Our dealers keep asking for a ceiling-hung delta picking robot for food packing lines: sachets, bars and small trays, from a belt into boxes. We'd build about 200 a year. Dealers hang and repair them with hand tools, so covers and wear parts must come off while the robot hangs. A collision shouldn't cost a gearbox.

It needs four axes, the fourth turning the tool. The working space is 1,100 mm across over at least 200 mm of height, then 100 mm deeper over the middle 400 mm for boxes. Its top may lie up to 1,050 mm under the mounting face. Rated load is 3 kg with gripper, at up to 8 g sideways, and 12 kg when moved slowly. I want 130 cycles a minute all shift with 3 kg (25 mm up, 305 across, 25 down, and back). The tool must make half a turn within one stroke with 0.02 kg m² on it, and give 12 N m at peak. Parts must land within 0.5 mm each way. Keep it under 70 kg. Robots hang 1,450 mm apart, and neighbours must never touch.

The customer's frame has three pairs of M12 bolts coming down from above, reaching 20 mm below the mounting face. Each pair is 50 mm apart along the tangent, with its midpoint on a 630 mm circle, at 120°. The frame leaves 150 mm free above its middle. Grippers fit ISO 9409-1-40-4-M6. Our cabinet with the drives stands apart: three-phase 380 V in, 220 V to the motors, 3.4 kW in all. The robot needs IP54 and food-grade grease. No arm may drop when the power goes, and the robot must still know its position after being unplugged.

## Design

## What the packing line asks of the arms

130 cycles a minute leave 0.23 s for each 305 mm stroke. With a smooth motion law and the lifts blended in, the peak acceleration is 2π × 0.305 / 0.231² = 36 m/s². The 3 kg load travels with about 2.4 kg of platform, rods and shaft (an estimate), so the peak force is 5.4 × 36 = 194 N. In the middle of the space that is about 194 × 0.4 = 78 N m at a 400 mm arm.

The 8 g case is harder: 5.4 × 78 × 0.4 = 170 N m.

## Arm and rod lengths

The shoulders lie on a 200 mm radius, 200 mm under the mounting face. Arms are 400 mm, rods 925 mm, and the platform's pairs of balls are centred on a 75 mm radius. The top of the working space is then 933 mm under the mounting face. At the rim an arm stands 33° up at the top and 77° down at the bottom, a swing of 109°. The controller allows 35.5° up and 82° down.

| Choice | Taken | Rejected | Why it loses |
|---|---|---|---|
| Arm | 400 mm | 300 mm | must swing 127° for the same space |
| Rod | 925 mm | 800 mm | leans asin(550/800) = 43° sideways instead of 36.5° |
| Tool motor | in the head, with a telescopic shaft | on the platform | motor and reducer weigh 1.9 kg against a 3 kg load, and their cable would flex at every pick |
| Rod joints | open balls held by springs | closed rod ends | common ones tilt less than 20°; 36.5° is needed |
| Shaft slide | ball spline | plain keyed slide | 12 N m at 6.8 mm radius with friction 0.15 drags with 265 N |

## Shoulders

Each shoulder has a 1 kW servo motor, 3.18 N m at 3000 rpm, on a 40 to 1 planetary reducer. At 95% efficiency that is 120 N m at 450°/s. The drive limits the peak to 340 N m; the reducer bears 345 N m when accelerating. A ratio of 20 to 1 would give 60 N m. The cycle already takes 78 / √2 = 55 N m as a root mean square, before the inertia of arm and rotor.

The reducer's own bearings carry the arm. Six M8 screws at 20 kN grip it with 6 × 20,000 × 0.15 × 0.025 = 450 N m. A dowel only clocks it; it is pressed into the bare arm, so that no press force passes the reducer's bearings.

The motors point sideways like a pinwheel, one in each lobe of the head. Each drive sits on its own cast bracket, machined apart from the base. Two dowels place the bracket: the outer in a round hole, the inner in a slot, so that the scatter between hole distances cannot jam them. Stop pins in polyurethane sleeves catch an arm 1° past its upper limit and 2° past its lower one.

## Balls that stay on, and come off in a crash

A 14 mm stainless ball sits in an acetal liner that touches it on a ring 14° behind its equator. Two springs at each end of a rod pair pull 115 N each. Their 230 N hold the ball on its ring up to a rod force of 230 / tan 14° = 920 N, or 230 × cos 50.5° / sin 14° = 605 N when the rods lean 36.5° sideways, as the springs then also pull along the rods. In a crash the sockets spread and come off. The spring hooks lie on rollers, so they don't rub as the rods swing.

## Turning the tool through a bent shaft

At the top rim the shaft bends by atan(550/803) = 34.4°. Two universal joints, set in phase, cancel each other's speed error. The joints are 803 to 1,144 mm apart in the required space. The telescope shuts at 660 mm, and the whole nut stays on the spline up to 1,211 mm.

A 200 W motor with a 10 to 1 reducer gives 6 N m rated, 12 N m peak and 1800°/s. Bending raises the shaft's torque to 12 / cos 34.4° = 14.5 N m, against the spline's 48 N m. Each needle bearing in the joints sees 14.5 / 0.028 = 520 N.

The shaft passes the nearest drive bracket with about 9 mm at 34.4° and would touch it at about 37°.

## Materials and processes at 200 robots a year

| Pieces | Material | Process and what it asks |
|---|---|---|
| Base, drive brackets | A356 | sand cast with draft and stock, then milled |
| Upper arms, platform | 6061-T6 | milled; pocket corners suit the cutter |
| Rod and shaft tubes | carbon fibre | bought to length, bonded |
| Rod sockets | 6061-T6 | turned and milled |
| Socket liners | acetal | moulded, with two snap barbs |
| Ball studs | stainless 420 | turned, hardened, ground |
| Spring anchors | acetal | turned |
| Tool flange | C45 | turned |
| Joint yokes | 7075-T6 | turned, forks milled |
| Spline housing, tube collar, cover buttons | 6061-T6 | turned |
| Lobe covers | PA6 | rotomoulded; only the outer face is exact |
| Motor cap, shaft guard | ABS | vacuum formed, with draft and blends; the cap gets rims of sheet along its seam and is sawn in two |
| Top plate, cap ring | 5052-H32 | laser cut |
| Board hood | PA12 | printed, no tool |

Since a cover's wall may be 3.2 to 4.8 mm thick, its top slides under fixed button heads, and sprung sliders press it up from below.

## Cables that never flex

All motors are fixed to the head. Most of the cables lie on the brim of a funnel that shuts off the turning upper joint, and two sockets in the base join them to the cabinet. A small board feeds the three shoulder brakes, each with its own return to the cabinet, so one arm can be freed at a time. A cell on the board keeps the four encoders' turn counters alive with the cabinet unplugged.

## Building and servicing it

1. Bolt the brackets to the base, then the drives, then the arms.
2. Lower the fourth drive through the base with its upper joint and spline.
3. Fit sockets, board, harness and guard, and test brakes and encoders.
4. Slide on the lower shaft, screw on the platform, set the rods on their balls and hook in the springs.
5. Pin the arms level and the flange at zero, then fit covers and cap.

On the hung robot a cover slides off after one screw and its peg are taken out from below. In one piece the motor cap would have to rise 121 mm to clear its motor, and so need about 240 mm above the mounting face where the frame leaves 150 mm. It is therefore split upright into two halves, with a foam seal in their seam. Once the cabinet's plugs beside it are pulled, three screws free the ring round its foot, which lifts over the cap; three more free the halves, which rise 8 mm and part sideways round the motor. A worn liner is pushed out through a hole in its socket.

## Check against the brief

| Target | Verdict |
|---|---|
| Working space | met: arms need 33° up and 77° down of 35.5° and 82° |
| Top within 1,050 mm | met: 933 mm |
| 3 kg at 8 g | missed at the rim until each rod spring pulls at least 209 N, then to be tested there; in the middle it takes 170 of 340 N m, before the inertia of arm and rotor |
| 12 kg slowly | met: one arm carrying it all needs (12 + 2.4) × 9.81 × 0.4 = 57 of 120 N m |
| 130 cycles a minute | missed until each rod spring pulls at least 209 N; then to be tested for motor heat |
| Half turn in a stroke | met for single strokes: 0.02 × 2π² / 0.231² = 7.4 of 12 N m, at up to 1,560 of 1,800°/s; a turn at every stroke is to be tested for motor heat |
| 12 N m at the tool | met: the motor's peak is 0.64 × 5 / 1.6 × 10 = 20 N m, which the drive limits to 12; the reducer bears 15 |
| Within 0.5 mm | to be tested: 3 arcmin of backlash is 0.35 mm at the elbow |
| Under 70 kg | met: 60 kg |
| 1,450 mm spacing | met while the controller keeps the flange in its space: 550 + √(100² + 46²) = 660 of 725 mm, over the springs at the platform's corners and without the gripper, which with its load may reach 725 − 550 = 175 mm from the flange's middle. Missed if the controller fails: the arms' limits let the flange out to at least 700 mm, and 700 + 110 = 810 mm |
| Frame bolts and gripper face | met: pads tapped M12 through 21 mm for bolts that reach 20, in pairs 50 mm apart on 630 mm; flange with four M6 on 40 mm |
| 150 mm above the frame | met: the cap rises 129 mm, and 137 mm as its halves come off |
| 3.4 kW | motors are rated 3.2 kW together; the draw is to be tested |
| IP54 | to be tested, with the cap's seam; it covers drives, plugs and board, as the pods are open underneath |
| Food-grade grease | met in the rods' balls and the universal joints; to be specified for reducers, spline and flange bearings |
| No dropping arm | a spring brake on each shoulder; holding to be tested |
| Position kept | met while the cell lasts: it feeds all four multi-turn encoders with the plug off; its life has to be worked out from their draw |
| Hand-tool service | met for pods, wear parts and the motor cap, whose halves come off within the frame's 150 mm |
| Crash spares the reducers | missed until the arms can slip on their reducers; then to be tested. Not shown for the fourth reducer, which a blow on the tool reaches through key and spline: that load, or a slipping clutch, has to be worked out |

Weak spots, all still open:

- At the rim, the fastest cycles may load a rod with about 1,100 N (an estimate). That is past the 920 N, and further past the 605 N of leaning rods, so the liner's lip then bears too. With a worn lip a ball could come off in normal running and the load be thrown. Before release and any run at full speed, each rod spring must pull at least 1,100 × sin 14° / (2 × cos 50.5°) = 209 N, plus a margin to be set once the rod force is measured; this wears the liners faster and makes the sockets come off later in a crash. Such a spring, and rollers and screws that bear its pull, have still to be worked out.
- With 209 N springs two straight rods let go only at 2 × (2 × 209 / tan 14°) × 0.4 = 1,340 N m on a shoulder, and its reducer bears 690 N m in an emergency stop; so before release each arm must be made to slip on its reducer between 340 and 690 N m, and be pinned level again before the next run. The six screws' 450 N m lie between the two, but the dowel and the screws' shanks keep the arm from turning. A seat that lets it turn, and a grip that stays within these limits as friction varies, have still to be worked out.
- Only the controller limits the flange's reach and the shaft's bend. Pulled out too far, the spline leaves its nut, so once balls have come off in a crash, platform and load may fall. Before release, limits that hold when the controller fails and a catch for the platform must be worked out.
- A crash may open the spring hooks, so the springs must be renewed after one, before the next run; how an opened hook is noticed is not settled.

The model doesn't show the changes required before release yet: it still has the 115 N rod springs, arms that can't slip on their reducers, a platform without a catch and a reach that only the controller keeps in bounds.

design.py (build123d, millimetres) builds the pieces and their assembly, and ends with product, the parts list, where each made piece names the folder of its shop programs. Part 1 of 4:

FILE: design.py
"""Ceiling-mounted four-axis delta picking robot, 1100 mm working diameter, 3 kg rated load."""

import math
from functools import cache
from types import SimpleNamespace as Sizes

from build123d import *


# Heights of the head count from the mounting face. In an arm's frame x points out along the arm and y toward its drive.
ARM_AZIMUTHS = (-90, 30, 150)
THIRDS = (0, 120, 240)
SIDES = (-1, 1)

# Linkage
SHOULDER_R = 200
SHOULDER_Z = -200
ARM_LENGTH = 400
ARM_RISE = 10
ARM_UP, ARM_DOWN = 35.5, 82  # the controller's limits from level
ROD_LENGTH = 925
ROD_PAIR = 78
PLATFORM_R = 75
ELBOW_R = SHOULDER_R + ARM_LENGTH * math.cos(math.radians(ARM_RISE))
ELBOW_Z = SHOULDER_Z + ARM_LENGTH * math.sin(math.radians(ARM_RISE))
ROD_LEAN = math.degrees(math.asin((ELBOW_R - PLATFORM_R) / ROD_LENGTH))
PLATFORM_Z = ELBOW_Z - ROD_LENGTH * math.cos(math.radians(ROD_LEAN))

# Screws and fits
PITCH = {3: 0.5, 4: 0.7, 5: 0.8, 6: 1, 8: 1.25, 10: 1.5, 12: 1.75, 16: 2}
TAP_DRILL = {3: 2.5, 4: 3.3, 5: 4.2, 6: 5, 8: 6.8, 10: 8.5, 12: 10.2, 16: 14}
CLEARANCE = {3: 3.4, 4: 4.5, 5: 5.5, 6: 6.6, 8: 9, 10: 11, 12: 14}
CAP_HEAD = {3: 5.5, 4: 7, 5: 8.5, 6: 10, 8: 13, 10: 16}
HEX_KEY = {3: 2.5, 4: 3, 5: 4, 6: 5, 8: 6, 10: 8, 12: 10}
SUNK_HEAD = 2.24  # ISO 10642, times the thread
LEAD_IN = 0.5
PLAY = 0.04  # comes off a shaft that slips or runs
PRESS = 0.03  # a seat that grips an m6 pin is reamed so much under size
BOND = 0.3  # room for epoxy, on the diameter

# Lobe cover, in its own frame: x points out along the lobe, midway between two arms
LOBE_TURN = 60
COVER_TOP, COVER_BOTTOM = -6, -269
COVER_END = 455
COVER_END_TOP, COVER_END_BOTTOM = -98, -226
COVER_TOP_KNEE, COVER_BOTTOM_KNEE = 329, 375
COVER_TOP_BLEND, COVER_BOTTOM_BLEND = 110, 30
COVER_WAIST, COVER_SIDE_R = 277, 890
COVER_EDGE_R = 6
COVER_WALL = 4
COVER_THROAT_TOP, COVER_THROAT_BOTTOM = 135, 185  # cone in which the central shaft swings
SLOT_LEFT, SLOT_RIGHT, SLOT_TOP, SLOT_CORNER_R = -28, 26, -51, 2
COVER_SEAM = 24.5  # end of the bridge over the next arm's slot
COVER_TRIM_R, COVER_TRIM_Y, COVER_TRIM_Z = 151.5, 114.5, -22.5  # routed away round the base
COVER_WINDOW_Z, COVER_WINDOW_R = (-258, -18), 12  # passes the drive as the cover slides on
COVER_WINDOWS = ((-219, 45, 164), (-125, 45, 192))  # y, y and depth along x
COVER_SCREWS = ((250, 130), (175, 130), (52, 160), (-44, 162))  # in the arm's frame
COVER_BUTTON = Sizes(head=22, head_t=2, ramp=1.4, neck=9, shank=7)  # the cover's top slides under four flat heads
COVER_SIDE_PLAY, COVER_SLOT_L, COVER_SLOT_DEPTH = 1.5, 40, 8  # the nylon grows 0.7 each way with moisture
COVER_SLOT_W = COVER_BUTTON.neck + 2 * COVER_SIDE_PLAY
COVER_DETENT, COVER_DETENT_PLAY = 0.8, 0.5  # each head clicks into a recess of the moulded face
SLIDER = Sizes(d=26, top=18, t=3, rim=1, bore=7.5, sink=1.5, lift=1)  # presses the wall against the head, whether it is 3.2 or 4.8 thick
WAVE_SPRING = (13, 18, 3.5)  # bore, diameter, height as fitted; 7.5 free, 20 N
STAY_AT, STAY_D, STAY_L, STAY_LEAD_IN = (229, 42), 10, 18, 1  # a peg from the drive bracket through the cover's floor
STAY_SEAT_Z, STAY_SEAT_D, STAY_THREAD_L = -253, 12, 10.5
GROMMET = Sizes(hole=16, d=19, flange=2, barb=0.7, barb_l=3, grip=0.4)

# Raised side panel
PANEL_T = 2
PANEL_TOP, PANEL_BOTTOM = -64, -230
PANEL_ROOT = 28
PANEL_TOP_KNEE, PANEL_BOTTOM_KNEE = 202, 244
PANEL_APEX = (330, -136)
PANEL_RADII = (90, 44, 35)
PANEL_MIDDLE = 10.5  # degrees round the hollow side

# Base
DECK_Z, BASE_BOTTOM = COVER_TOP, -40
HUB_R = 128
BEAM_Y0, BEAM_Y1, BEAM_END = 25, 113, 264
BASE_BLEND, DRAFT, CAST_STOCK = 20, 1.5, 3
EAR_BOTTOM = -21
EAR_COVE = 4  # under the roots of ears and ledges
PAD_CIRCLE, PAD_ANGLE = 630, 13
PAD_SIZE, PAD_CORNER, PAD_RIM = (40, 78), 8, 2
PAD_THREAD, PAD_HOLE_PITCH = 12, 50  # the frame's bolts come from above and reach 20 deep, so nothing stands in the covers' way
EAR_END, EAR_EXTRA = 302, 8
TAB_W = 26  # ledges under the covers
BEAM_POCKET = (180, 70, 44, 46)  # x, y, length, width
BRACKET_SCREWS = ((144, 60), (236, 60), (144, 95), (236, 95))  # M10
BRACKET_DOWELS = ((130, 43), (250, 43))
BRACKET_SCREW_SINK = (18, 11)
DOWEL_D, DOWEL_L = 8, 20
DOWEL_SLOT_AT, DOWEL_HOLE_AT = BRACKET_DOWELS  # the outer dowel places the bracket; the inner one lies in a slot and only keeps it from turning
DOWEL_SLOT = (DOWEL_D + 2, DOWEL_D + PLAY)  # length along the line of the two dowels, width (finished within 0.02)
EYE_AT = (215, 77)  # M12 for a lifting eye
PLATE_SCREWS, RING_SCREW = ((112, 65), (256, 77)), (73, 42)  # M5
WELL_D, WELL_FLOOR = 100, -19  # seat of the fourth drive
RECESS_D, RECESS_Z = 108, -33  # under it, for its screws and feed-throughs
LEAD_HOLE_R, LEAD_D, TOOL_LEAD_ZS = 41, 5, (45, 65)
FEED_THROUGH = Sizes(thread=16, pitch=1.5, core=14.5, flats=19, head=3, neck=13, neck_l=12)  # takes a lead of the fourth motor through the base
SOCKET_Y, SOCKET_TURNS = 96, (120, 240)  # power and encoder sockets; a blanking plate lies in the third seat
SOCKET_FLANGE, SOCKET_BODY, SOCKET_SINK = (84, 38, 4), (54, 28, 35), 5
SOCKET_SCREW_PITCH, SOCKET_CORNER = (70, 24), 6
BOARD_Y, BOARD_SIZE, BOARD_HOLES, BOARD_STANDOFF = 85, (104, 50, 1.6), (95, 41), 10
BOARD_CELL = (17, 0)
BOARD_PLUGS = {"brake 1": (-19.5, 16.5), "brake 2": (-26.5, 0), "brake 3": (-19.5, -16.5), "supply": (-42, -9), "cell": (-42, 9)}
HOOD_POST, HOOD_GAP, HOOD_WALL, HOOD_FLOOR, HOOD_FLANGE, HOOD_CORNER = 15, 1, 2, 2.5, 4.5, 2  # splash hood over the board
HATCH, HATCH_L, HATCH_CAP_WALL, HATCH_CAP_GRIP = (50, 50, 4), 8, 1.5, 0.5  # takes a finger on each side of the cell
BOARD_SOCKET = Sizes(d=15, legs=12.5, leg_hole=3, nut_t=2.5, play=0.4)  # M8, IEC 61076-2-104, soldered to the board and sealed against the hood
BOARD_OUTLET = Sizes(barrel=10, pitch=0.75, length=8, nut=12, thread_l=7, insert=5.3)  # female: its coupling thread M8 x 1 lies inside the barrel
BOARD_INLET = Sizes(barrel=8, pitch=1, length=5, nut=11)  # male: its coupling thread M8 x 1 runs on from the nut's
BOARD_KINDS = {name: BOARD_INLET if name == "supply" else BOARD_OUTLET for name in BOARD_PLUGS}
CLIP_AT, CLIP_WAY, CLIP_DROP = (100, 105), 55, 50  # harness clip on a standoff, at the mouth of each pod
CLIP_D, CLIP_WALL, CLIP_W, CLIP_REACH = 16, 1.5, 12, 17
CLIP_FOOT, CLIP_MIDDLE = 2 * CLIP_WALL, CLIP_D / 2 + CLIP_WALL
EARTH_AT, EARTH_LOOP = (5, -72), (60, -8, 25)

# Shaft guard: a funnel round the upper joint, whose brim carries the harness
GUARD_POST_R, GUARD_POST_TURN, GUARD_DROP = 108, 25, 80
GUARD_D, GUARD_WALL, GUARD_BLEND = 232, 2.5, 6
GUARD_TOP, GUARD_KNEE_R, GUARD_KNEE_Z, GUARD_DRAFT, GUARD_FLARE = -36, 27, -70, 4, 40
GUARD_NOTCH = (68, 54, 8)  # under the cell's hatch: width, distance from the middle, corner
GUARD_WASHER = (5.3, 10, 1)  # bore, diameter, thickness
GUARD_Z = BASE_BOTTOM - GUARD_DROP - CLIP_FOOT
BUNDLE_R, BUNDLE_Z = GUARD_POST_R - CLIP_REACH, GUARD_Z + CLIP_MIDDLE

# Harness; its rows are the power, brake and encoder cables of the three shoulders
POWER_PINS = ((6, -9), (-2, 7), (-22, -9), (19, -8), (14, 1), (-22, 2))  # motors 1 to 4, brakes, earth
ENCODER_PINS = ((-18, 0), (9, 0), (18, 0), (-9, 0), (0, 0))  # encoders 1 to 4, cell
BRIDGE = Sizes(rows=(-9, 9), back=(40, 4, 4), pin=1.5, pin_l=8)  # plus and minus of the cell to all four encoders
SHOULDER_CABLES = ((8, "orange rubber", (3.7, 0.4), (87, 87, 39), 40),  # size, sheath, place in the clip, way to the plug, rise over it
                   (4, "grey rubber", (-0.6, 5.7), (87, 125, 14), 22),
                   (6, "green rubber", (-2.7, -3.9), (35, 47, 32), 32))
CABLE_LANES = (((-3.4, 0.6, 262, 387), None, (-25, 8, 270, 275)),  # outside and above the middle of the bundle, first and last angle; two go straight to their pods
               ((-1.4, -5.5, 140, 399), (-0.9, 4.6, 139, 148), (5.5, -1.4, 143, 267)),
               ((4.7, 0.3, 381, 387), (3.3, 3.4, 292, 247), None))
BOARD_CABLE_D, SUPPLY_LANE, CELL_LANE = 4, (1.3, -0.4, 138, 149), (2.8, -4.7, 143, 307)  # from the board to the two sockets
BOARD_BEND_R, BOARD_WAYS = 16, {"brake 1": 182, "brake 2": 189, "brake 3": 166, "supply": 217, "cell": 197}  # the bend under each plug and its heading

# Top plate and cap
PLATE_T, PLATE_R, PLATE_END, PLATE_BLEND, PLATE_EDGE_R = 5, 150, 272, 30, 2
CAP_TOP, CAP_TOP_D, CAP_FOOT_D, CAP_EDGE_R = 117, 85, 118, 6
CAP_WALL, CAP_FLANGE_D = 2, 134
CAP_HOLE_D, CAP_SEAT_D = 122, 135
CAP_RING_D, CAP_RING_EAR, CAP_RING_BLEND, CAP_RING_GAP = 140, 18, 6, 0.5  # lies flush in the plate and holds the cap down
GASKET_T, GASKET_SQUEEZE, GASKET_BORE, GASKET_D = 4, 1.3, 122, CAP_SEAT_D - 1  # closed-cell EPDM foam
CAP_SEAT_Z = DECK_Z - CAP_WALL - GASKET_T + GASKET_SQUEEZE
CAP_SEAM = Sizes(seal=3, gap=2, face=5, reach=60, rise=12, corner=8)  # the cap parts sideways under the frame; the rims of its seam pass through the ring
CAP_SEAM_SCREWS, CAP_SEAM_NUT = ((-53, 100), (0, 131), (53, 100)), (4, 7, 3.2)  # M4; thread, width across flats, height

# Drive bracket, in the arm's frame
BRACKET_Y0, BRACKET_SEAT_Y, BRACKET_Y1 = 32, 52, 108
BRACKET_X0, BRACKET_X1, BRACKET_TOE_X, BRACKET_BOTTOM = 116, 260, 150, -255  # the toe stands back from the central shaft's swing
BRACKET_FLANGE, BRACKET_WEB, BRACKET_RIB = 20, 14, 14
BRACKET_RIB_END, BRACKET_KNEE_Z = -142, -205
BRACKET_WINDOW = (138, 184, -124, -72, 18)  # x, x, z, z, corner
STOP_PINS = ((80, 86), (68, 178))  # radius and angle about the shoulder, 1 degree past the upper limit and 2 past the lower
STOP_PIN = Sizes(d=18, length=24, root=1, collar=34, collar_l=12, flats=30, thread=16, thread_l=19, relief=(13.4, 4))
STOP_BOSS_D, STOP_BULGE_D = 36, 42
BUFFER_BORE, BUFFER_D, BUFFER_L = 17.4, 34, 22
ZERO_R, ZERO_D = 54, 6  # a pin through arm and bracket sets the arm level

# Upper arm: x along it, y up, z across
ARM_W = 38
ARM_ROOT_R = 36
ARM_TOP_ARC = ((-5, 35.6), (200, 50), (411, 22))
ARM_UNDER_ARC = ((9, -34.8), (180, 3), (390, 12))
ARM_TIP_R, ARM_BLEND = 10, 8.5
ARM_LUG = (58, -75, 20)  # stop lug: reach, angle, width
ARM_CHORD, ARM_RIB, ARM_WEB, ARM_POCKET_R = 4, 4, 3, 4.5
TRUSS_START, TRUSS_NODES = 68, (62, 98, 133, 167, 200, 232, 263, 293, 322, 350, 378)
ARM_SCREW_CIRCLE, ARM_SCREW_SINK = 50, (14.5, 10)
ARM_PILOT_D, ARM_DOWEL = 28, (6, 16)
ARM_DOWEL_DEPTH = 9  # pressed so far into the arm, it stays clear of the floor of the reducer's hole

# Ball joints and rods
BALL_D, NECK_D, NECK_ROOT, NECK_BLEND, BALL_BLEND = 14, 7.5, 9, 5, 1.2
STUD_REACH = (ROD_PAIR - ARM_W) / 2
STUD_HEX, STUD_HEX_H, STUD_COLLAR_D, STUD_THREAD_L = 11, 6, 12.5, 15
STUD_RELIEF = (6.2, 2.5)
LINER_D, LINER_DEPTH, LINER_GRIP = 17, 8.5, 0.02
LINER_ARC_R, LINER_CONTACT = 7.2, 14  # the cup is a pointed arch, which touches the ball on a ring so many degrees behind its equator
LINER_POCKET = (6, 7.5)  # holds grease and keeps the ball off the crown as the ring wears in: diameter, depth
LINER_NOSE, LINER_RELIEF = 3.5, 0.5
BARB_H, BARB_W, BARB_ROOT_Z, BARB_Z, BARB_CREST = 0.35, 4, -1, 0.2, 0.7  # two barbs click into the socket
BARB_GROOVE_D, BARB_GROOVE_W = 18.2, 2
SOCKET_HEAD_D, SLEEVE_D, SOCKET_L = 28, 24, 62
SOCKET_FACE, SOCKET_SCARF, SCARF_BLEND = 2, (12, 30), 8
SOCKET_BORE_L, BLOW_HOLE_D = 28, 2
TUBE_D, TUBE_BORE = 20, 17
ROD_TUBE_L = ROD_LENGTH - 2 * (SOCKET_L - SOCKET_BORE_L) - 1  # cut short, so that the bonding jig sets the length
ANCHOR_AT, ANCHOR_SEAT, ANCHOR_D, ANCHOR_L = 25, 11, 12, 10
ANCHOR_CHAMFER, ANCHOR_RUN_OUT = 0.8, 4.5
ANCHOR_GROOVE = (9, 2.4, 7)  # root diameter, width, middle
ANCHOR_BORE, ANCHOR_PLAY, ANCHOR_FLOAT = 6, 0.1, 0.3  # each anchor is a roller
JOURNAL = (4.2, ANCHOR_BORE - ANCHOR_PLAY, ANCHOR_L + ANCHOR_FLOAT)  # the sleeve on which it turns: bore, diameter, length
SPRING_D, SPRING_WIRE, SPRING_COILS, SPRING_HOOK_L = 13.5, 2.2, 17, 19  # an anchor passes between a hook's tip and the coils
SPRING_HOOK_R = (SPRING_D - SPRING_WIRE) / 2
SPRING_FREE = 2 * SPRING_HOOK_L + (SPRING_COILS + 1) * SPRING_WIRE  # over the hooks; it pulls 115 N as fitted
SPRING_L = ROD_PAIR + ANCHOR_GROOVE[0] + 2 * SPRING_WIRE

# Platform and tool flange; heights count from the plane of the balls
PLATFORM_TOP, PLATFORM_UNDER, PLATFORM_BOTTOM = 10, -9, -20
PLATFORM_END, PLATFORM_CHAMFER, PLATFORM_BLEND = 84, 4, 60
PLATFORM_CONE = (30, 66)
PLATFORM_WINDOW = (35, 63, 27, 17, 5.5)  # from and to radius, inner and outer width, corner
BEARING_BORE, BEARING_D, BEARING_W, BEARING_SPLIT = 17, 35, 10, 22.8  # 6003
BEARING_Z, BEARING_LIP_D, BEARING_SHOULDER_D = -15, 29, 22
RETAINER_D, RETAINER_T, RETAINER_BORE, RETAINER_CIRCLE = 52, 3, 27, 43
RETAINER_GAP = 0.3  # under its rim, so that its spigot clamps the bearings
RETAINER_SEAT_D, RETAINER_SPIGOT_D, RETAINER_THREAD_L = RETAINER_D + 0.4, BEARING_D - 0.1, 9
FLANGE_D, FLANGE_T, FLANGE_FACE = 50, 8, -29
FLANGE_CIRCLE, FLANGE_RECESS, FLANGE_PIN = 40, (25, 4), 6  # ISO 9409-1-40-4-M6
FLANGE_SCREW_Z, FLANGE_SINK_D = -16, 11
FLANGE_ZERO_L = 3.5  # a pin through the flange's pin hole, so deep into the platform, sets the fourth axis
TANG_W, TANG_H, TANG_ROOM = 11, 4, 0.5

# Central shaft; a yoke's heights count from the middle of its joint
UPPER_JOINT_Z = -63
LOWER_JOINT_RISE = 37.5
LOWER_JOINT_Z = PLATFORM_Z + LOWER_JOINT_RISE
JOINT_TURN = -45
JOINT_SWING = 45  # there the forks meet
FORK_D, FORK_GAP, FORK_EAR, FORK_FLOOR, FORK_R, FORK_TIP_R = 37, 19, 14, 18, 4, 6
FORK_KNEE, YOKE_D = 9, 26
PIN_D, LONG_PIN_L, SHORT_PIN_L = 5, 35, 14
CUP_D, CUP_L, CUP_WALL, CUP_LEAD_IN, NEEDLE_D, NEEDLES = 9, 9, 0.5, 0.8, 1.5, 10  # BK0509
CROSS_SPAN, CROSS_T, CROSS_R = FORK_GAP - 2 * PLAY, 10, 3.5
DRIVE_YOKE_L, DRIVE_YOKE_D = 40, 32
PINCH = Sizes(screw=5, offset=8.5, z=26, seat=7, sink=9.5, slit=1.5)  # its screw also lies in a notch of the reducer's shaft
KEY_W, KEY_L, KEY_TOP = 5, 16, 9.3  # DIN 6885 on a 14 shaft
SPLINE_YOKE_L, SPLINE_YOKE_D, SPLINE_PIN = 34, 22, (5, 20, 26.5)
TUBE_YOKE_L, TUBE_SPIGOT_L, TUBE_YOKE_BORE = 26, 14, 15
COLLAR_L = 28
SHAFT_TUBE_L = 517
TUBE_LINER = (14, TUBE_BORE - 0.1, SHAFT_TUBE_L + 0.7)  # steadies the spline's free end: bore, diameter, length
SPLINE_D, SPLINE_L, SPLINE_START, SPLINE_END_D, SPLINE_GROOVE, SPLINE_LEAD_IN = 13.6, 634, 19, 12, 3, 1  # size 15
NUT = Sizes(d=23, length=58, flange=43, flange_t=7, circle=32, sink=(8, 4.4), oil_hole=2)
IN_BUFFER = (13.2, 22, 3)  # bore, diameter, length
HOUSING_NOSE_D, HOUSING_NOSE_L, HOUSING_D = 26, 42, 29
HOUSING_TUBE_L, HOUSING_HEAD_L, NUT_THREAD_L, NUT_ROOM = 29, 16, 11, 1
NIPPLE_SEAT, NIPPLE_SEAT_D = 20.5, 10
HOUSING_L = HOUSING_TUBE_L + NUT_ROOM + NUT.length
HOUSING_RISE = TUBE_YOKE_L + TUBE_SPIGOT_L + SHAFT_TUBE_L - HOUSING_TUBE_L
GREASE_Z = HOUSING_L - HOUSING_HEAD_L / 2
SHAFT_SPAN = UPPER_JOINT_Z - LOWER_JOINT_Z
SHAFT_SHUT = SPLINE_YOKE_L + IN_BUFFER[2] + NUT.flange_t + HOUSING_L + HOUSING_RISE
SHAFT_APART = SPLINE_START + SPLINE_L + NUT.flange_t + HOUSING_L + HOUSING_RISE

# Bought drives; z runs from a reducer's output face, or a motor's flange, toward the encoder
MOTOR = Sizes(frame=80, corner=51, flange=8, length=118, pilot=70, circle=90, screw=6, shaft=19, out=35, stator=(46, 70, 20, 100),
              bearings=((20, 42, 12, 4), (15, 35, 11, 104)), brake=34, encoder=(72, 23), sockets=(100, 135, 164))
TOOL_MOTOR = Sizes(frame=60, corner=39, flange=6, length=56, pilot=50, circle=70, screw=4, shaft=14, out=30, stator=(30, 52, 13, 44),
                   bearings=((15, 32, 9, 2), (10, 26, 8, 46)), brake=0, encoder=(52, 16))
REDUCER = Sizes(motor=MOTOR, ratio=40, length=141, nose=90, nose_z=7, flange=104, flange_z=BRACKET_SEAT_Y - ARM_W / 2, flange_t=10, circle=120, body=94,
                adapter=82, adapter_z=101, output=70, journal=60, bearing=(78, 10), bearing_zs=(18, 66), seal=(82, 7), sun=(18, 50), hub=44, clamp=(5, 15))
TOOL_REDUCER = Sizes(motor=TOOL_MOTOR, ratio=10, length=60, nose=50, circle=70, adapter=60, adapter_z=24, shaft=14, out=26, collar=(17, 4), carrier=(36, 22),
                     sun=(8, 12), hub=32, clamp=(4, 11))
CLAMP_BACK, ACCESS_THREAD, ACCESS_PLUG_L = 11, 12, 6
POWER_PLUG = Sizes(d=22, thread=17, length=30)
SIGNAL_PLUG = Sizes(d=15, thread=12, length=30)
BOARD_PLUG = Sizes(d=10, thread=8, length=28)
PLUG_SEAT, PLUG_THREAD_L = 46, 8

BOTTOM_UP = (Align.CENTER, Align.CENTER, Align.MIN)
TOP_DOWN = (Align.CENTER, Align.CENTER, Align.MAX)


def polar(radius, angle):
    return radius * math.cos(math.radians(angle)), radius * math.sin(math.radians(angle))


def swung(point, angle):
    """A point of the plan, turned about the middle."""
    v = Vector(*point).rotate(Axis.Z, angle)
    return v.X, v.Y


def round_about(points, z=0):
    """Points of one arm's frame, for all three arms."""
    return [(*swung(p, a), z) for a in THIRDS for p in points]


def bolt_circle(d, count, start=0, z=0):
    return [(*polar(d / 2, start + 360 / count * k), z) for k in range(count)]


def half_section(*points):
    """The (radius, z) outline of a turned piece."""
    with BuildSketch(Plane.XZ) as section:
        Polygon(*points, align=None)
    return section.sketch


def corners_near(sketch, *points):
    return [sketch.vertices().sort_by_distance(p)[0] for p in points]


def drill_depth(size, depth):
    return depth + 2.5 * PITCH[size]


@cache
def tapped(size, depth):
    """A blind tapped hole, going down from the origin."""
    major, core, floor = size / 2, TAP_DRILL[size] / 2, -drill_depth(size, depth)
    with BuildPart() as hole:
        revolve(half_section((0, 0), (major, 0), (major, -depth), (core, -depth), (core, floor), (0, floor)), Axis.Z)
    return hole.part


@cache
def seat(d, depth, lead_in=LEAD_IN):
    """A fitted bore with its lead-in, going down from the origin."""
    with BuildPart() as hole:
        revolve(half_section((0, 0), (d / 2 + lead_in, 0), (d / 2, -lead_in), (d / 2, -depth), (0, -depth)), Axis.Z)
    return hole.part


def ring(bore, d, length, edge=0):
    with BuildPart() as part:
        Cylinder(d / 2, length, align=BOTTOM_UP)
        Hole(bore / 2)
        if edge:
            chamfer(part.edges().filter_by(GeomType.CIRCLE), edge)
    return part.part


# ---------------------------------------------------------------- covers

def cover_plan(inset):
    with BuildSketch(Plane.XY.offset(COVER_BOTTOM)) as plan:
        Rectangle(COVER_END - inset, 2 * COVER_END, align=(Align.MIN, Align.CENTER))
        with Locations(*[Rot(0, 0, s * LOBE_TURN) * Pos(COVER_WAIST + COVER_SIDE_R, 0) for s in SIDES]):
            Circle(COVER_SIDE_R + inset, mode=Mode.SUBTRACT)
        with Locations(Rot(0, 0, -LOBE_TURN) * Pos(0, SLOT_RIGHT + inset)):
            Rectangle(4 * COVER_END, 2 * COVER_END, align=(Align.CENTER, Align.MAX), mode=Mode.SUBTRACT)
        with Locations(Rot(0, 0, LOBE_TURN) * Pos(0, COVER_SEAM - inset)):
            Rectangle(4 * COVER_END, 2 * COVER_END, align=(Align.CENTER, Align.MIN), mode=Mode.SUBTRACT)
    return plan.sketch


def cover_profile(inset):
    top_knee, bottom_knee = (COVER_TOP_KNEE, COVER_TOP), (COVER_BOTTOM_KNEE, COVER_BOTTOM)
    with BuildSketch(Plane.XZ) as profile:
        Polygon((-COVER_END, COVER_BOTTOM), bottom_knee, (COVER_END, COVER_END_BOTTOM), (COVER_END, COVER_END_TOP), top_knee, (-COVER_END, COVER_TOP), align=None)
        fillet(corners_near(profile, top_knee), COVER_TOP_BLEND)
        fillet(corners_near(profile, bottom_knee), COVER_BOTTOM_BLEND)
        if inset:
            offset(amount=-inset, kind=Kind.INTERSECTION)
    return profile.sketch


@cache
def cover_body(inset=0):
    """The closed pod as moulded; with an inset, the room inside it."""
    height = COVER_TOP - COVER_BOTTOM
    lean = math.hypot(1, (COVER_THROAT_BOTTOM - COVER_THROAT_TOP) / height)
    with BuildPart() as pod:
        extrude(cover_plan(inset), height, dir=(0, 0, 1))
        extrude(cover_profile(inset), COVER_END, both=True, mode=Mode.INTERSECT)
        with Locations(Pos(0, 0, COVER_BOTTOM) * Rot(0, 0, 180)):
            Cone(COVER_THROAT_BOTTOM + inset * lean, COVER_THROAT_TOP + inset * lean, height, align=BOTTOM_UP, mode=Mode.SUBTRACT)
        with BuildSketch(Plane.YZ.rotated((0, 0, LOBE_TURN))):
            with Locations((SLOT_LEFT - inset, SLOT_TOP + inset)):
                RectangleRounded(height, height, SLOT_CORNER_R + inset, align=(Align.MIN, Align.MAX))
        extrude(amount=COVER_END, mode=Mode.SUBTRACT)
        creases = [e for e in pod.edges() if is_crease(pod.part, e)]
        fillet(creases, COVER_EDGE_R - inset)
    return pod.part


def is_crease(solid, edge):
    normals = [f.normal_at(edge @ 0.5) for f in solid.faces() if any(edge.is_same(e) for e in f.edges())]
    return len(normals) == 2 and normals[0].get_angle(normals[1]) > 1


def cover_trim():
    with BuildSketch(Plane.XY.offset(COVER_TRIM_Z)) as trim:
        Circle(COVER_TRIM_R)
        with Locations(Rot(0, 0, -LOBE_TURN) * Pos(0, COVER_TRIM_Y)):
            Rectangle(COVER_END, COVER_TRIM_Y, align=(Align.MIN, Align.MAX))
    return trim.sketch


def cover_window(y0, y1):
    z0, z1 = COVER_WINDOW_Z
    with BuildSketch(Plane.YZ) as window:
        with Locations(((y0 + y1) / 2, (z0 + z1) / 2)):
            RectangleRounded(y1 - y0, z1 - z0, COVER_WINDOW_R)
    return window.sketch


def cover_slots():
    """Open toward the middle, so that the cover is pulled off its buttons once its stay is out."""
    with BuildSketch(Plane.XY.offset(COVER_TOP)) as slots:
        with Locations(*[Pos(*swung(p, -LOBE_TURN)) * Pos(-COVER_SLOT_L / 2, 0) for p in COVER_SCREWS]):
            SlotCenterToCenter(COVER_SLOT_L, COVER_SLOT_W)
    return slots.sketch


def cover_detents():
    with BuildSketch(Plane.XY.offset(COVER_TOP)) as detents:
        with Locations(*[swung(p, -LOBE_TURN) for p in COVER_SCREWS]):
            SlotCenterToCenter(2 * COVER_SIDE_PLAY, COVER_BUTTON.head + 2 * COVER_DETENT_PLAY, rotation=90)
    return detents.sketch


def make_lobe_cover():
    with BuildPart() as cover:
        add(cover_body())
        add(cover_body(COVER_WALL), mode=Mode.SUBTRACT)
        extrude(cover_trim(), -COVER_TRIM_Z, dir=(0, 0, 1), mode=Mode.SUBTRACT)
        for y0, y1, depth in COVER_WINDOWS:
            extrude(cover_window(y0, y1), depth, dir=(1, 0, 0), mode=Mode.SUBTRACT)
        extrude(cover_slots(), -COVER_SLOT_DEPTH, mode=Mode.SUBTRACT)
        extrude(cover_detents(), -COVER_DETENT, mode=Mode.SUBTRACT)
        with Locations((*swung(STAY_AT, -LOBE_TURN), COVER_BOTTOM)):
            Cylinder(GROMMET.hole / 2, 2 * COVER_WALL, align=BOTTOM_UP, mode=Mode.SUBTRACT)
    return cover.part


SLIDER_Z = COVER_TOP - COVER_WALL - SLIDER.t
TAB_TOP = SLIDER_Z + SLIDER.sink - WAVE_SPRING[2]
BUTTON_TOP = COVER_TOP - COVER_DETENT + COVER_BUTTON.head_t
BUTTON_L, BUTTON_NECK_END = BUTTON_TOP - TAB_TOP, BUTTON_TOP - SLIDER_Z - SLIDER.t - SLIDER.lift
# A bush's outline runs from the end of its shank to the face on z = 0 in which its screw is sunk
STAY_OUTLINE = ((STAY_D / 2 - STAY_LEAD_IN, STAY_L), (STAY_D / 2, STAY_L - 2 * STAY_LEAD_IN), (STAY_D / 2, 0))
COVER_BUTTON_OUTLINE = ((COVER_BUTTON.shank / 2, BUTTON_L), (COVER_BUTTON.shank / 2, BUTTON_NECK_END), (COVER_BUTTON.neck / 2, BUTTON_NECK_END), (COVER_BUTTON.neck / 2, COVER_BUTTON.head_t),
                        (COVER_BUTTON.head / 2 - COVER_BUTTON.ramp, COVER_BUTTON.head_t), (COVER_BUTTON.head / 2, COVER_BUTTON.head_t - COVER_DETENT), (COVER_BUTTON.head / 2, 0))
SLIDER_OUTLINE = ((SLIDER.d / 2, 0), (SLIDER.d / 2, SLIDER.rim), (SLIDER.top / 2, SLIDER.t))
SLIDER_SINK_D = WAVE_SPRING[1] + 0.5


def screw_bush(outline):
    with BuildPart() as bush:
        revolve(half_section((0, outline[0][1]), *outline, (0, 0)), Axis.Z)
        with Locations(Rot(180, 0, 0)):
            CounterSinkHole(CLEARANCE[4] / 2, SUNK_HEAD * 4 / 2, counter_sink_angle=90)
    return bush.part


def make_cover_stay():
    # Screwed solid to the bracket; it locks the cover and keeps it upright, and leaves its floor free to grow up and down
    return screw_bush(STAY_OUTLINE)


def make_cover_button():
    # Screwed solid to a ledge of the base, where it stays with its slider and spring when the cover is taken off; its neck then stops the slider
    return screw_bush(COVER_BUTTON_OUTLINE)


def make_cover_slider():
    # The cover's edge rides up its cone; a cover goes on and off with about 60 N
    with BuildPart() as slider:
        revolve(half_section((0, 0), *SLIDER_OUTLINE, (0, SLIDER.t)), Axis.Z)
        with Locations(Rot(180, 0, 0)):
            CounterBoreHole(SLIDER.bore / 2, SLIDER_SINK_D / 2, SLIDER.sink)
    return slider.part


def make_grommet():
    """Its flange lies under z = 0, and its barb clicks over the cover's floor."""
    g, bore = GROMMET, (STAY_D - GROMMET.grip) / 2
    with BuildPart() as grommet:
        revolve(half_section((bore + 1, -g.flange), (g.d / 2, -g.flange), (g.d / 2, 0), (g.hole / 2, 0), (g.hole / 2, COVER_WALL), (g.hole / 2 + g.barb, COVER_WALL),
                             (g.hole / 2 - g.barb, COVER_WALL + g.barb_l), (bore, COVER_WALL + g.barb_l), (bore, 1 - g.flange)), Axis.Z)
    return grommet.part


def panel_outline():
    """The panel along the hollow side, from the arm's plane, and its height."""
    knees = ((PANEL_TOP_KNEE, PANEL_TOP), PANEL_APEX, (PANEL_BOTTOM_KNEE, PANEL_BOTTOM))
    with BuildSketch() as outline:
        Polygon((PANEL_ROOT, PANEL_BOTTOM), *knees[::-1], (PANEL_ROOT, PANEL_TOP), align=None)
        for knee, radius in zip(knees, PANEL_RADII):
            fillet(corners_near(outline, knee), radius)
    return outline.sketch


def make_right_panel():
    # The origin lies on the cover's hollow side, above the middle of the panel
    with BuildPart() as panel:
        with Locations((COVER_SIDE_R, 0, 0)):
            Cylinder(COVER_SIDE_R, -COVER_BOTTOM, align=TOP_DOWN)
            Cylinder(COVER_SIDE_R - PANEL_T, -COVER_BOTTOM, align=TOP_DOWN, mode=Mode.SUBTRACT)
        with BuildSketch(Plane.YZ):
            with Locations((-COVER_SIDE_R * math.radians(PANEL_MIDDLE), 0)):
                add(panel_outline())
        extrude(amount=COVER_SIDE_R / 10, both=True, mode=Mode.INTERSECT)
    return panel.part


def make_left_panel():
    with BuildPart() as panel:
        add(mirror(make_right_panel(), Plane.XZ, mode=Mode.PRIVATE))
    return panel.part


def pinwheel(hub_r, end, blend, corner):
    """The plan of base and top plate: a hub with three offset beams."""
    with BuildSketch() as plan:
        Circle(hub_r)
        with Locations(*[Rot(0, 0, a) * Pos(0, BEAM_Y0) for a in THIRDS]):
            Rectangle(end, BEAM_Y1 - BEAM_Y0, align=(Align.MIN, Align.MIN))
        fillet(corners_near(plan, *round_about([(math.sqrt(hub_r ** 2 - y ** 2), y) for y in (BEAM_Y0, BEAM_Y1)])), blend)
        fillet(corners_near(plan, *round_about([(end, BEAM_Y0), (end, BEAM_Y1)])), corner)
    return plan.sketch


def socket_outline(size, play, turns=THIRDS):
    with BuildSketch() as outline:
        with Locations(*[Rot(0, 0, a) * Pos(0, SOCKET_Y) for a in turns]):
            RectangleRounded(size[0] + play, size[1] + play, SOCKET_CORNER + 0.5)
    return outline.sketch


def socket_flange():
    with BuildSketch() as flange:
        RectangleRounded(*SOCKET_FLANGE[:2], SOCKET_CORNER)
        with GridLocations(*SOCKET_SCREW_PITCH, 2, 2):
            Circle(CLEARANCE[4] / 2, mode=Mode.SUBTRACT)
    return flange.sketch


def make_blanking_plate():
    with BuildPart() as plate:
        extrude(socket_flange(), SOCKET_FLANGE[2])
    return plate.part


def cap_ring_outline(gap=0):
    with BuildSketch() as outline:
        Circle(CAP_RING_D / 2 + gap)
        with PolarLocations(0, 3):
            SlotCenterPoint((0.75 * RING_SCREW[0], 0.75 * RING_SCREW[1]), RING_SCREW, CAP_RING_EAR + 2 * gap)
        fillet(outline.vertices().filter_by(lambda v: abs(Vector(v).length - CAP_RING_D / 2 - gap) < 0.01 and abs(v.Y) > 1), CAP_RING_BLEND - gap)
    return outline.sketch


def cap_ring_blank():
    with BuildSketch() as blank:
        add(cap_ring_outline())
        Circle(CAP_HOLE_D / 2, mode=Mode.SUBTRACT)
        with Locations(*round_about([RING_SCREW])):
            Circle(CLEARANCE[5] / 2, mode=Mode.SUBTRACT)
    return blank.sketch


def make_cap_ring():
    with BuildPart() as cap_ring:
        extrude(cap_ring_blank(), PLATE_T)
        with Locations(*round_about([RING_SCREW], PLATE_T)):
            CounterSinkHole(CLEARANCE[5] / 2, SUNK_HEAD * 5 / 2, counter_sink_angle=90)
    return cap_ring.part


def plate_blank():
    with BuildSketch() as blank:
        add(pinwheel(PLATE_R, PLATE_END, PLATE_BLEND, 5))
        add(cap_ring_outline(CAP_RING_GAP), mode=Mode.SUBTRACT)
        add(socket_outline(SOCKET_FLANGE, 3), mode=Mode.SUBTRACT)
        for size, points in ((12, [EYE_AT]), (5, PLATE_SCREWS)):
            with Locations(*round_about(points)):
                Circle(CLEARANCE[size] / 2, mode=Mode.SUBTRACT)
    return blank.sketch


def make_top_plate():
    with BuildPart() as plate:
        extrude(plate_blank(), PLATE_T)
        fillet(plate.faces().sort_by(Axis.Z)[-1].outer_wire().edges(), PLATE_EDGE_R)
        with Locations(*round_about(PLATE_SCREWS, PLATE_T)):
            CounterSinkHole(CLEARANCE[5] / 2, SUNK_HEAD * 5 / 2, counter_sink_angle=90)
    return plate.part


def cap_section(inset, flange_r):
    """Half the cap as a solid, from the underside of its flange; with an inset, the room inside it."""
    height, foot = CAP_TOP - DECK_Z + CAP_WALL, CAP_FOOT_D / 2
    slope = (foot - CAP_TOP_D / 2) / (height - CAP_WALL)
    knee, brim = (CAP_TOP_D / 2 - inset + slope * inset, height - inset), (foot - inset + slope * inset, CAP_WALL - inset)
    with BuildSketch(Plane.XZ) as section:
        Polygon((0, -CAP_WALL), (flange_r, -CAP_WALL), (flange_r, brim[1]), brim, knee, (0, knee[1]), align=None)
        fillet(corners_near(section, knee), CAP_EDGE_R - inset)
        fillet(corners_near(section, brim), CAP_WALL + inset)
    return section.sketch


@cache
def cap_body():
    """The whole cap, with the rims of its seam, which lies in the plane y = 0."""
    with BuildPart() as cap:
        revolve(cap_section(0, CAP_FLANGE_D / 2), Axis.Z)
        with BuildSketch(Plane.XZ):
            with Locations((0, CAP_WALL)):
                RectangleRounded(2 * CAP_SEAM.reach, CAP_TOP - DECK_Z + CAP_SEAM.rise, CAP_SEAM.corner, align=(Align.CENTER, Align.MIN))
        extrude(amount=CAP_SEAM.face, both=True)
        revolve(cap_section(CAP_WALL, CAP_FLANGE_D), Axis.Z, mode=Mode.SUBTRACT)
        with Locations(*[Plane.XZ * Pos(*p) for p in CAP_SEAM_SCREWS]):
            Cylinder(CLEARANCE[4] / 2, 4 * CAP_SEAM.face, mode=Mode.SUBTRACT)
    return cap.part


def make_cap_half():
    # Both halves are alike; the saw takes the gap in which the seal lies
    with BuildPart() as half:
        add(cap_body())
        with Locations((0, CAP_SEAM.gap / 2, 0)):
            Box(3 * CAP_FLANGE_D, 3 * CAP_FLANGE_D, 3 * CAP_FLANGE_D, align=(Align.CENTER, Align.MIN, Align.CENTER), mode=Mode.INTERSECT)
    return half.part


def make_cap_seal():
    with BuildPart() as seal:
        add(cap_body())
        Box(3 * CAP_FLANGE_D, CAP_SEAM.seal, 3 * CAP_FLANGE_D, mode=Mode.INTERSECT)
    return seal.part


def make_cap_gasket():
    return ring(GASKET_BORE, GASKET_D, GASKET_T)


# ---------------------------------------------------------------- base and brackets

PAD_PLACES = [Rot(0, 0, a + PAD_ANGLE) * Pos(PAD_CIRCLE / 2, 0) for a in THIRDS]
PAD_HOLES = [tuple((p * Pos(0, s * PAD_HOLE_PITCH / 2)).position)[:2] for p in PAD_PLACES for s in SIDES]
SOCKET_SCREWS = [swung((sx * SOCKET_SCREW_PITCH[0] / 2, SOCKET_Y + sy * SOCKET_SCREW_PITCH[1] / 2), a) for a in THIRDS for sx in SIDES for sy in SIDES]
BOARD_SCREWS = [(sx * BOARD_HOLES[0] / 2, BOARD_Y + sy * BOARD_HOLES[1] / 2) for sx in SIDES for sy in SIDES]
LEAD_HOLES = [(s * LEAD_HOLE_R, 0) for s in SIDES]
GUARD_POST_AT = polar(GUARD_POST_R, GUARD_POST_TURN)


def pad_outline():
    with BuildSketch() as pads:
        with Locations(*PAD_PLACES):
            RectangleRounded(*PAD_SIZE, PAD_CORNER)
    return pads.sketch


def ear_outlines():
    """The flat tongue that carries one pad out through the cover, and the rim round that pad."""
    with BuildSketch() as tongue:
        with Locations((BEAM_END - 20, BEAM_Y0)):
            Rectangle(EAR_END - BEAM_END + 20, BEAM_Y1 - BEAM_Y0, align=(Align.MIN, Align.MIN))
    with BuildSketch() as rim:
        with Locations(PAD_PLACES[0] * Pos(0, -EAR_EXTRA / 2)):
            RectangleRounded(PAD_SIZE[0] + 2 * PAD_RIM, PAD_SIZE[1] + EAR_EXTRA + 2 * PAD_RIM, PAD_CORNER + PAD_RIM)
    return tongue.sketch, rim.sketch


def tab_outline(point):
    """A ledge that reaches from hub or beam to one cover screw."""
    way = 90 if point[0] > HUB_R else math.degrees(math.atan2(point[1], point[0]))
    with BuildSketch() as tab:
        with Locations(Pos(*point) * Rot(0, 0, way) * Pos(TAB_W / 2, 0)):
            SlotOverall(3 * TAB_W, TAB_W, align=(Align.MAX, Align.CENTER))
    return tab.sketch


@cache
def base_casting(stock=0):
    """The base under its deck as it leaves the sand, with stock on its underside."""
    x, y, length, width = BEAM_POCKET
    with BuildPart() as casting:
        with BuildSketch(Plane.XY.offset(DECK_Z)):
            add(pinwheel(HUB_R, BEAM_END, BASE_BLEND, 6))
        extrude(amount=BASE_BOTTOM - stock - DECK_Z, taper=DRAFT)
        with BuildPart(mode=Mode.PRIVATE) as sand:
            with Locations((0, 0, EAR_BOTTOM)):
                Cylinder(PAD_CIRCLE, 2 * EAR_COVE, align=TOP_DOWN)
            add(casting.part, mode=Mode.SUBTRACT)
            fillet(sand.faces().sort_by(Axis.Z)[-1].inner_wires()[0].edges(), EAR_COVE)
        for outline in (*ear_outlines(), *map(tab_outline, COVER_SCREWS)):
            with BuildSketch(Plane.XY.offset(DECK_Z)):
                with PolarLocations(0, 3):
                    add(outline)
            extrude(amount=EAR_BOTTOM - 1.5 * EAR_COVE - DECK_Z, taper=DRAFT)
        add(sand.part, mode=Mode.SUBTRACT)
        with BuildSketch(Plane.XY.offset(EAR_BOTTOM)):
            with Locations(*[Rot(0, 0, a) * Pos(x, y) for a in THIRDS]):
                RectangleRounded(length, width, 8)
        extrude(amount=BASE_BOTTOM - stock - EAR_BOTTOM, taper=-2, mode=Mode.SUBTRACT)
        floors = casting.faces().filter_by(Plane.XY).filter_by(lambda f: abs(f.center().Z - EAR_BOTTOM) < 0.01 and (f.center() - Vector(0, 0, EAR_BOTTOM)).length < BEAM_END and f.area > length * width * 0.9)
        fillet(floors.edges(), 4)
    return casting.part


def ledge_outline():
    """All that lies beside hub and beams, under the covers."""
    with BuildSketch(Plane.XY.offset(TAB_TOP)) as ledges:
        with Locations(*round_about(COVER_SCREWS)):
            Circle(2 * TAB_W)
        add(offset(pinwheel(HUB_R, PLATE_END + 30, BASE_BLEND, 6), 0.5, mode=Mode.PRIVATE), mode=Mode.SUBTRACT)
    return ledges.sketch

def make_base():
    tool = TOOL_REDUCER
    with BuildPart() as base:
        add(base_casting())
        extrude(pad_outline(), DECK_Z)
        extrude(ledge_outline(), DECK_Z - TAB_TOP, dir=(0, 0, 1), mode=Mode.SUBTRACT)
        with Locations(*PAD_HOLES):
            Hole(PAD_THREAD / 2)
        with Locations((0, 0, DECK_Z)):
            Hole(CAP_SEAT_D / 2, DECK_Z - CAP_SEAT_Z)
            Hole(WELL_D / 2, DECK_Z - WELL_FLOOR)
        with Locations((0, 0, RECESS_Z)):
            Cylinder(RECESS_D / 2, RECESS_Z - BASE_BOTTOM, align=TOP_DOWN, mode=Mode.SUBTRACT)
        with Locations((0, 0, WELL_FLOOR)):
            add(seat(tool.nose, WELL_FLOOR - BASE_BOTTOM), mode=Mode.SUBTRACT)
        with Locations(*bolt_circle(tool.circle, 4, 45)):
            Hole(CLEARANCE[5] / 2)
        with Locations(*LEAD_HOLES):
            Hole(FEED_THROUGH.thread / 2)
        extrude(socket_outline(SOCKET_FLANGE, 1), DECK_Z - SOCKET_SINK, mode=Mode.SUBTRACT)
        extrude(socket_outline(SOCKET_BODY, 1, SOCKET_TURNS), BASE_BOTTOM, mode=Mode.SUBTRACT)
        with Locations(*round_about(BRACKET_SCREWS, DECK_Z)):
            CounterBoreHole(CLEARANCE[10] / 2, BRACKET_SCREW_SINK[0] / 2, BRACKET_SCREW_SINK[1])
        for size, depth, points in BASE_TOP_TAPS:
            with Locations(*points):
                add(tapped(size, depth), mode=Mode.SUBTRACT)
        with Locations(*round_about(COVER_SCREWS)):
            Hole(4 / 2)
        for size, depth, points in BASE_UNDER_TAPS:
            with Locations(*[Pos(p) * Rot(180, 0, 0) for p in points]):
                add(tapped(size, depth), mode=Mode.SUBTRACT)
        with Locations(*[Pos(p) * Rot(180, 0, 0) for p in round_about(BRACKET_DOWELS, BASE_BOTTOM)]):
            add(seat(DOWEL_D - PRESS, DOWEL_L / 2 + 1), mode=Mode.SUBTRACT)
    return base.part


BASE_TOP_TAPS = ((12, 22, round_about([EYE_AT], DECK_Z)), (5, 14, round_about([*PLATE_SCREWS, RING_SCREW], DECK_Z)), (4, 11, [(*p, DECK_Z - SOCKET_SINK) for p in SOCKET_SCREWS]))
BASE_UNDER_TAPS = ((3, 8, [(*p, BASE_BOTTOM) for p in BOARD_SCREWS]), (5, 11, [*round_about([CLIP_AT, GUARD_POST_AT], BASE_BOTTOM), (*EARTH_AT, BASE_BOTTOM)]))


def across(y):
    """The upright plane at y in an arm's frame: its x is the arm's, its y is the height, and it faces the arm."""
    return Plane.XZ.offset(-y)


def about_shoulder(radius, angle):
    x, z = polar(radius, angle)
    return SHOULDER_R + x, SHOULDER_Z + z


@cache
def bracket_casting():
    """The bracket as it leaves the sand, with stock on its top face and on the reducer's seat."""
    top, flange_z = BASE_BOTTOM + 1.5 * CAST_STOCK, BASE_BOTTOM - BRACKET_FLANGE
    seat_y, toes, knee = BRACKET_SEAT_Y + CAST_STOCK, ((BRACKET_TOE_X, BRACKET_BOTTOM), (BRACKET_X1, BRACKET_BOTTOM)), (BRACKET_X0, BRACKET_KNEE_Z)
    (x0, x1, z0, z1, corner), boss = BRACKET_WINDOW, BRACKET_SEAT_Y - BRACKET_Y0 - BRACKET_WEB
    with BuildPart() as casting:
        with BuildSketch(across(BRACKET_Y0)) as outline:
            Polygon(*toes, (BRACKET_X1, top), (BRACKET_X0, top), knee, align=None)
            fillet(corners_near(outline, *toes), 12)
            with Locations(about_shoulder(*STOP_PINS[1])):
                Circle(STOP_BULGE_D / 2)
            fillet(outline.vertices().sort_by_distance(about_shoulder(*STOP_PINS[1]))[:2], 12)
        extrude(amount=BRACKET_Y0 - BRACKET_Y1, taper=DRAFT)
        with BuildSketch(Plane.YZ):
            Polygon((seat_y, 2 * BRACKET_BOTTOM), (2 * BRACKET_Y1, 2 * BRACKET_BOTTOM), (2 * BRACKET_Y1, flange_z), (BRACKET_Y1, flange_z), (seat_y, BRACKET_RIB_END + 2), align=None)
        extrude(amount=2 * BRACKET_X1, dir=(1, 0, 0), mode=Mode.SUBTRACT)
        with BuildPart(mode=Mode.SUBTRACT) as pocket:
            with BuildSketch(across(BRACKET_Y0 + BRACKET_WEB)):
                with Locations((BRACKET_X0 + BRACKET_RIB, flange_z)):
                    RectangleRounded(BRACKET_X1 - BRACKET_X0 - 2 * BRACKET_RIB, flange_z - BRACKET_RIB_END - 5, 8, align=(Align.MIN, Align.MAX))
            extrude(amount=-BRACKET_Y1, taper=-2)
            fillet(pocket.edges().group_by(Axis.Y)[0], 4)
        with Locations(across(BRACKET_SEAT_Y).location * Pos(*about_shoulder(*STOP_PINS[0]))):
            Cone(STOP_BOSS_D / 2, STOP_BOSS_D / 2 + 2 * boss, boss, align=BOTTOM_UP)
        with BuildSketch(across(BRACKET_Y0)):
            with Locations(((x0 + x1) / 2, (z0 + z1) / 2)):
                RectangleRounded(x1 - x0, z1 - z0, corner)
        extrude(amount=-BRACKET_WEB - boss, taper=-2, mode=Mode.SUBTRACT)
    return casting.part


REDUCER_SCREWS = [about_shoulder(REDUCER.circle / 2, a) for a in (45, 135, 225, 315)]


def dowel_slot():
    with BuildSketch(Plane.XY.offset(BASE_BOTTOM)) as slot:
        with Locations(DOWEL_SLOT_AT):
            SlotOverall(*DOWEL_SLOT)
    return slot.sketch


def make_drive_bracket():
    with BuildPart() as bracket:
        add(bracket_casting())
        split(bisect_by=Plane.XY.offset(BASE_BOTTOM), keep=Keep.BOTTOM)
        with Locations((0, BRACKET_SEAT_Y, BRACKET_RIB_END)):
            Box(2 * BRACKET_X1, BRACKET_Y1, -BRACKET_BOTTOM, align=(Align.MIN, Align.MIN, Align.MAX), mode=Mode.SUBTRACT)
        with Locations(Pos(SHOULDER_R, BRACKET_SEAT_Y, SHOULDER_Z) * Rot(-90, 0, 0)):
            add(seat(REDUCER.nose, BRACKET_SEAT_Y - BRACKET_Y0), mode=Mode.SUBTRACT)
        with Locations(across(BRACKET_Y0)):
            with Locations(*REDUCER_SCREWS):
                Hole(8 / 2)
            with Locations(*[about_shoulder(*p) for p in STOP_PINS]):
                Hole(STOP_PIN.thread / 2)
            with Locations(about_shoulder(ZERO_R, 0)):
                add(seat(ZERO_D, BRACKET_SEAT_Y - BRACKET_Y0), mode=Mode.SUBTRACT)
        with Locations(*[(*p, BASE_BOTTOM) for p in BRACKET_SCREWS]):
            Hole(10 / 2, BRACKET_FLANGE + 1)
        with Locations((*DOWEL_HOLE_AT, BASE_BOTTOM)):
            add(seat(DOWEL_D, DOWEL_L / 2 + 1), mode=Mode.SUBTRACT)
        extrude(dowel_slot(), -DOWEL_L / 2 - 1, mode=Mode.SUBTRACT)
        chamfer(bracket.edges(Select.LAST).group_by(Axis.Z)[-1], LEAD_IN)
        with Locations(Pos(*STAY_AT, STAY_SEAT_Z) * Rot(180, 0, 0)):
            Cylinder(STAY_SEAT_D / 2, STAY_L, align=BOTTOM_UP, mode=Mode.SUBTRACT)
            add(tapped(4, STAY_THREAD_L), mode=Mode.SUBTRACT)
    return bracket.part


def make_stop_pin():
    # The collar is drawn against the bracket on z = 0 with 100 N m and takes the bending; the buffer sits on the pin beyond it
    s = STOP_PIN
    thread, collar, pin, end = s.thread / 2, s.collar / 2, s.d / 2, s.collar_l + s.length
    with BuildPart() as stop:
        with BuildSketch(Plane.XZ) as section:
            Polygon((0, -s.thread_l), (thread - 1.5, -s.thread_l), (thread, 1.5 - s.thread_l), (thread, 0), (collar, 0), (collar, s.collar_l), (pin, s.collar_l), (pin, end - 1), (pin - 1, end), (0, end), align=None)
            fillet(corners_near(section, (pin, s.collar_l)), s.root)
            with Locations((s.relief[0] / 2, -s.relief[1] / 2)):
                SlotOverall(2 * s.relief[1], s.relief[1], align=(Align.MIN, Align.CENTER), mode=Mode.SUBTRACT)
        revolve(axis=Axis.Z)
        Box(s.flats, s.collar + 1, 2 * end, mode=Mode.INTERSECT)
    return stop.part


# ---------------------------------------------------------------- arms and rods

@cache
def arm_outline():
    reach, angle, width = ARM_LUG
    nose, throat = ARM_TOP_ARC[2], ARM_UNDER_ARC[2]
    chin, heel = (nose[0], -ARM_TIP_R), (throat[0], -ARM_TIP_R)
    with BuildSketch() as outline:
        with BuildLine():
            ThreePointArc(*ARM_TOP_ARC)
            Polyline(nose, chin, heel, throat)
            ThreePointArc(*ARM_UNDER_ARC)
            ThreePointArc(ARM_UNDER_ARC[0], (-ARM_ROOT_R, 0), ARM_TOP_ARC[0])
        make_face()
        fillet(corners_near(outline, nose, chin, heel, throat), ARM_BLEND)
        SlotCenterPoint(polar(reach / 2, angle), polar(reach, angle), width)
        fillet(corners_near(outline, *[swung((ARM_ROOT_R, s * width / 2), angle) for s in SIDES]), ARM_BLEND)
    return outline.sketch


@cache
def truss_pockets():
    """Triangular pockets between the chords and the zigzag of ribs."""
    top, under = Edge.make_three_point_arc(*ARM_TOP_ARC), Edge.make_three_point_arc(*ARM_UNDER_ARC)
    node = lambda k: (under, top)[k % 2].find_intersection_points(Axis((TRUSS_NODES[k], -100, 0), (0, 1, 0)))[0]
    nodes = [node(k) for k in range(len(TRUSS_NODES))]
    with BuildSketch() as cores:
        with Locations((TRUSS_START, 0)):
            Rectangle(TRUSS_NODES[-1] - TRUSS_START, ARM_LENGTH, align=(Align.MIN, Align.CENTER))
        with Locations(top.arc_center):
            Circle(top.radius - ARM_CHORD - ARM_POCKET_R, mode=Mode.INTERSECT)
        with Locations(under.arc_center):
            Circle(under.radius + ARM_CHORD + ARM_POCKET_R, mode=Mode.SUBTRACT)
        for a, b in zip(nodes, nodes[1:]):
            SlotCenterPoint((a + b) / 2, b, ARM_RIB + 2 * ARM_POCKET_R, mode=Mode.SUBTRACT)
    with BuildSketch() as pockets:
        for core in cores.faces():
            add(Face(core.outer_wire().offset_2d(ARM_POCKET_R)))
    return pockets.sketch


ARM_DOWEL_AT = polar(ARM_SCREW_CIRCLE / 2, 180)


def make_upper_arm():
    with BuildPart() as arm:
        extrude(arm_outline(), ARM_W / 2, both=True)
        with BuildSketch(Plane.XY.offset(ARM_WEB - ARM_W / 2)):
            add(truss_pockets())
        extrude(amount=ARM_W, mode=Mode.SUBTRACT)
        with Locations(*bolt_circle(ARM_SCREW_CIRCLE, 6, 30, ARM_W / 2)):
            CounterBoreHole(CLEARANCE[8] / 2, ARM_SCREW_SINK[0] / 2, ARM_SCREW_SINK[1])
        with Locations((ARM_LENGTH, 0)):
            Hole(8 / 2)
        for at, d, depth in (((0, 0), ARM_PILOT_D, ARM_W), (ARM_DOWEL_AT, ARM_DOWEL[0] - PRESS, ARM_DOWEL_DEPTH), ((ZERO_R, 0), ZERO_D, ARM_W)):
            with Locations(Pos(*at, -ARM_W / 2) * Rot(180, 0, 0)):
                add(seat(d, depth), mode=Mode.SUBTRACT)
    return arm.part


def stud_section(ball_d=BALL_D):
    relief_r, relief_l, neck = STUD_RELIEF[0] / 2, STUD_RELIEF[1], NECK_D / 2
    with BuildSketch(Plane.XZ) as section:
        with Locations((0, STUD_REACH)):
            Circle(ball_d / 2)
        split(bisect_by=Plane.YZ)
        Polygon((0, -STUD_THREAD_L), (3, -STUD_THREAD_L), (4, 1 - STUD_THREAD_L), (4, 0), (STUD_COLLAR_D / 2, 0),
                (STUD_COLLAR_D / 2, STUD_HEX_H - 1), (neck, NECK_ROOT), (neck, STUD_REACH), (0, STUD_REACH), align=None)
        fillet(corners_near(section, (neck, NECK_ROOT)), NECK_BLEND)
        fillet(corners_near(section, (neck, STUD_REACH - ball_d / 2 + 1)), BALL_BLEND)
        with Locations((relief_r, -relief_l / 2)):
            SlotOverall(2 * relief_l, relief_l, align=(Align.MIN, Align.CENTER), mode=Mode.SUBTRACT)
    return section.sketch


def stud_hexagon():
    with BuildSketch() as hexagon:
        RegularPolygon(STUD_HEX / 2, 6, major_radius=False)
    return hexagon.sketch


def make_ball_stud():
    with BuildPart() as stud:
        revolve(stud_section(), Axis.Z)
        with BuildSketch():
            Circle(STUD_COLLAR_D)
            add(stud_hexagon(), mode=Mode.SUBTRACT)
        extrude(amount=STUD_HEX_H + 2, mode=Mode.SUBTRACT)
    return stud.part


def socket_scarf():
    """What is cut from the socket's open side so that it swings past the stud."""
    with BuildSketch(Plane.XZ) as scarf:
        Polygon((SOCKET_FACE, -SOCKET_HEAD_D), (SOCKET_HEAD_D, -SOCKET_HEAD_D), (SOCKET_HEAD_D, SOCKET_SCARF[1]), (SLEEVE_D / 2, SOCKET_SCARF[1]), (SOCKET_FACE, SOCKET_SCARF[0]), align=None)
        fillet(corners_near(scarf, (SOCKET_FACE, SOCKET_SCARF[0])), SCARF_BLEND)
    return scarf.sketch


def anchor_flats():
    with BuildSketch(Plane.YZ) as flats:
        with Locations(*[(s * (ANCHOR_SEAT + ANCHOR_D), ANCHOR_AT) for s in SIDES]):
            RectangleRounded(2 * ANCHOR_D, ANCHOR_D + 2 * ANCHOR_RUN_OUT, ANCHOR_RUN_OUT)
    return flats.sketch
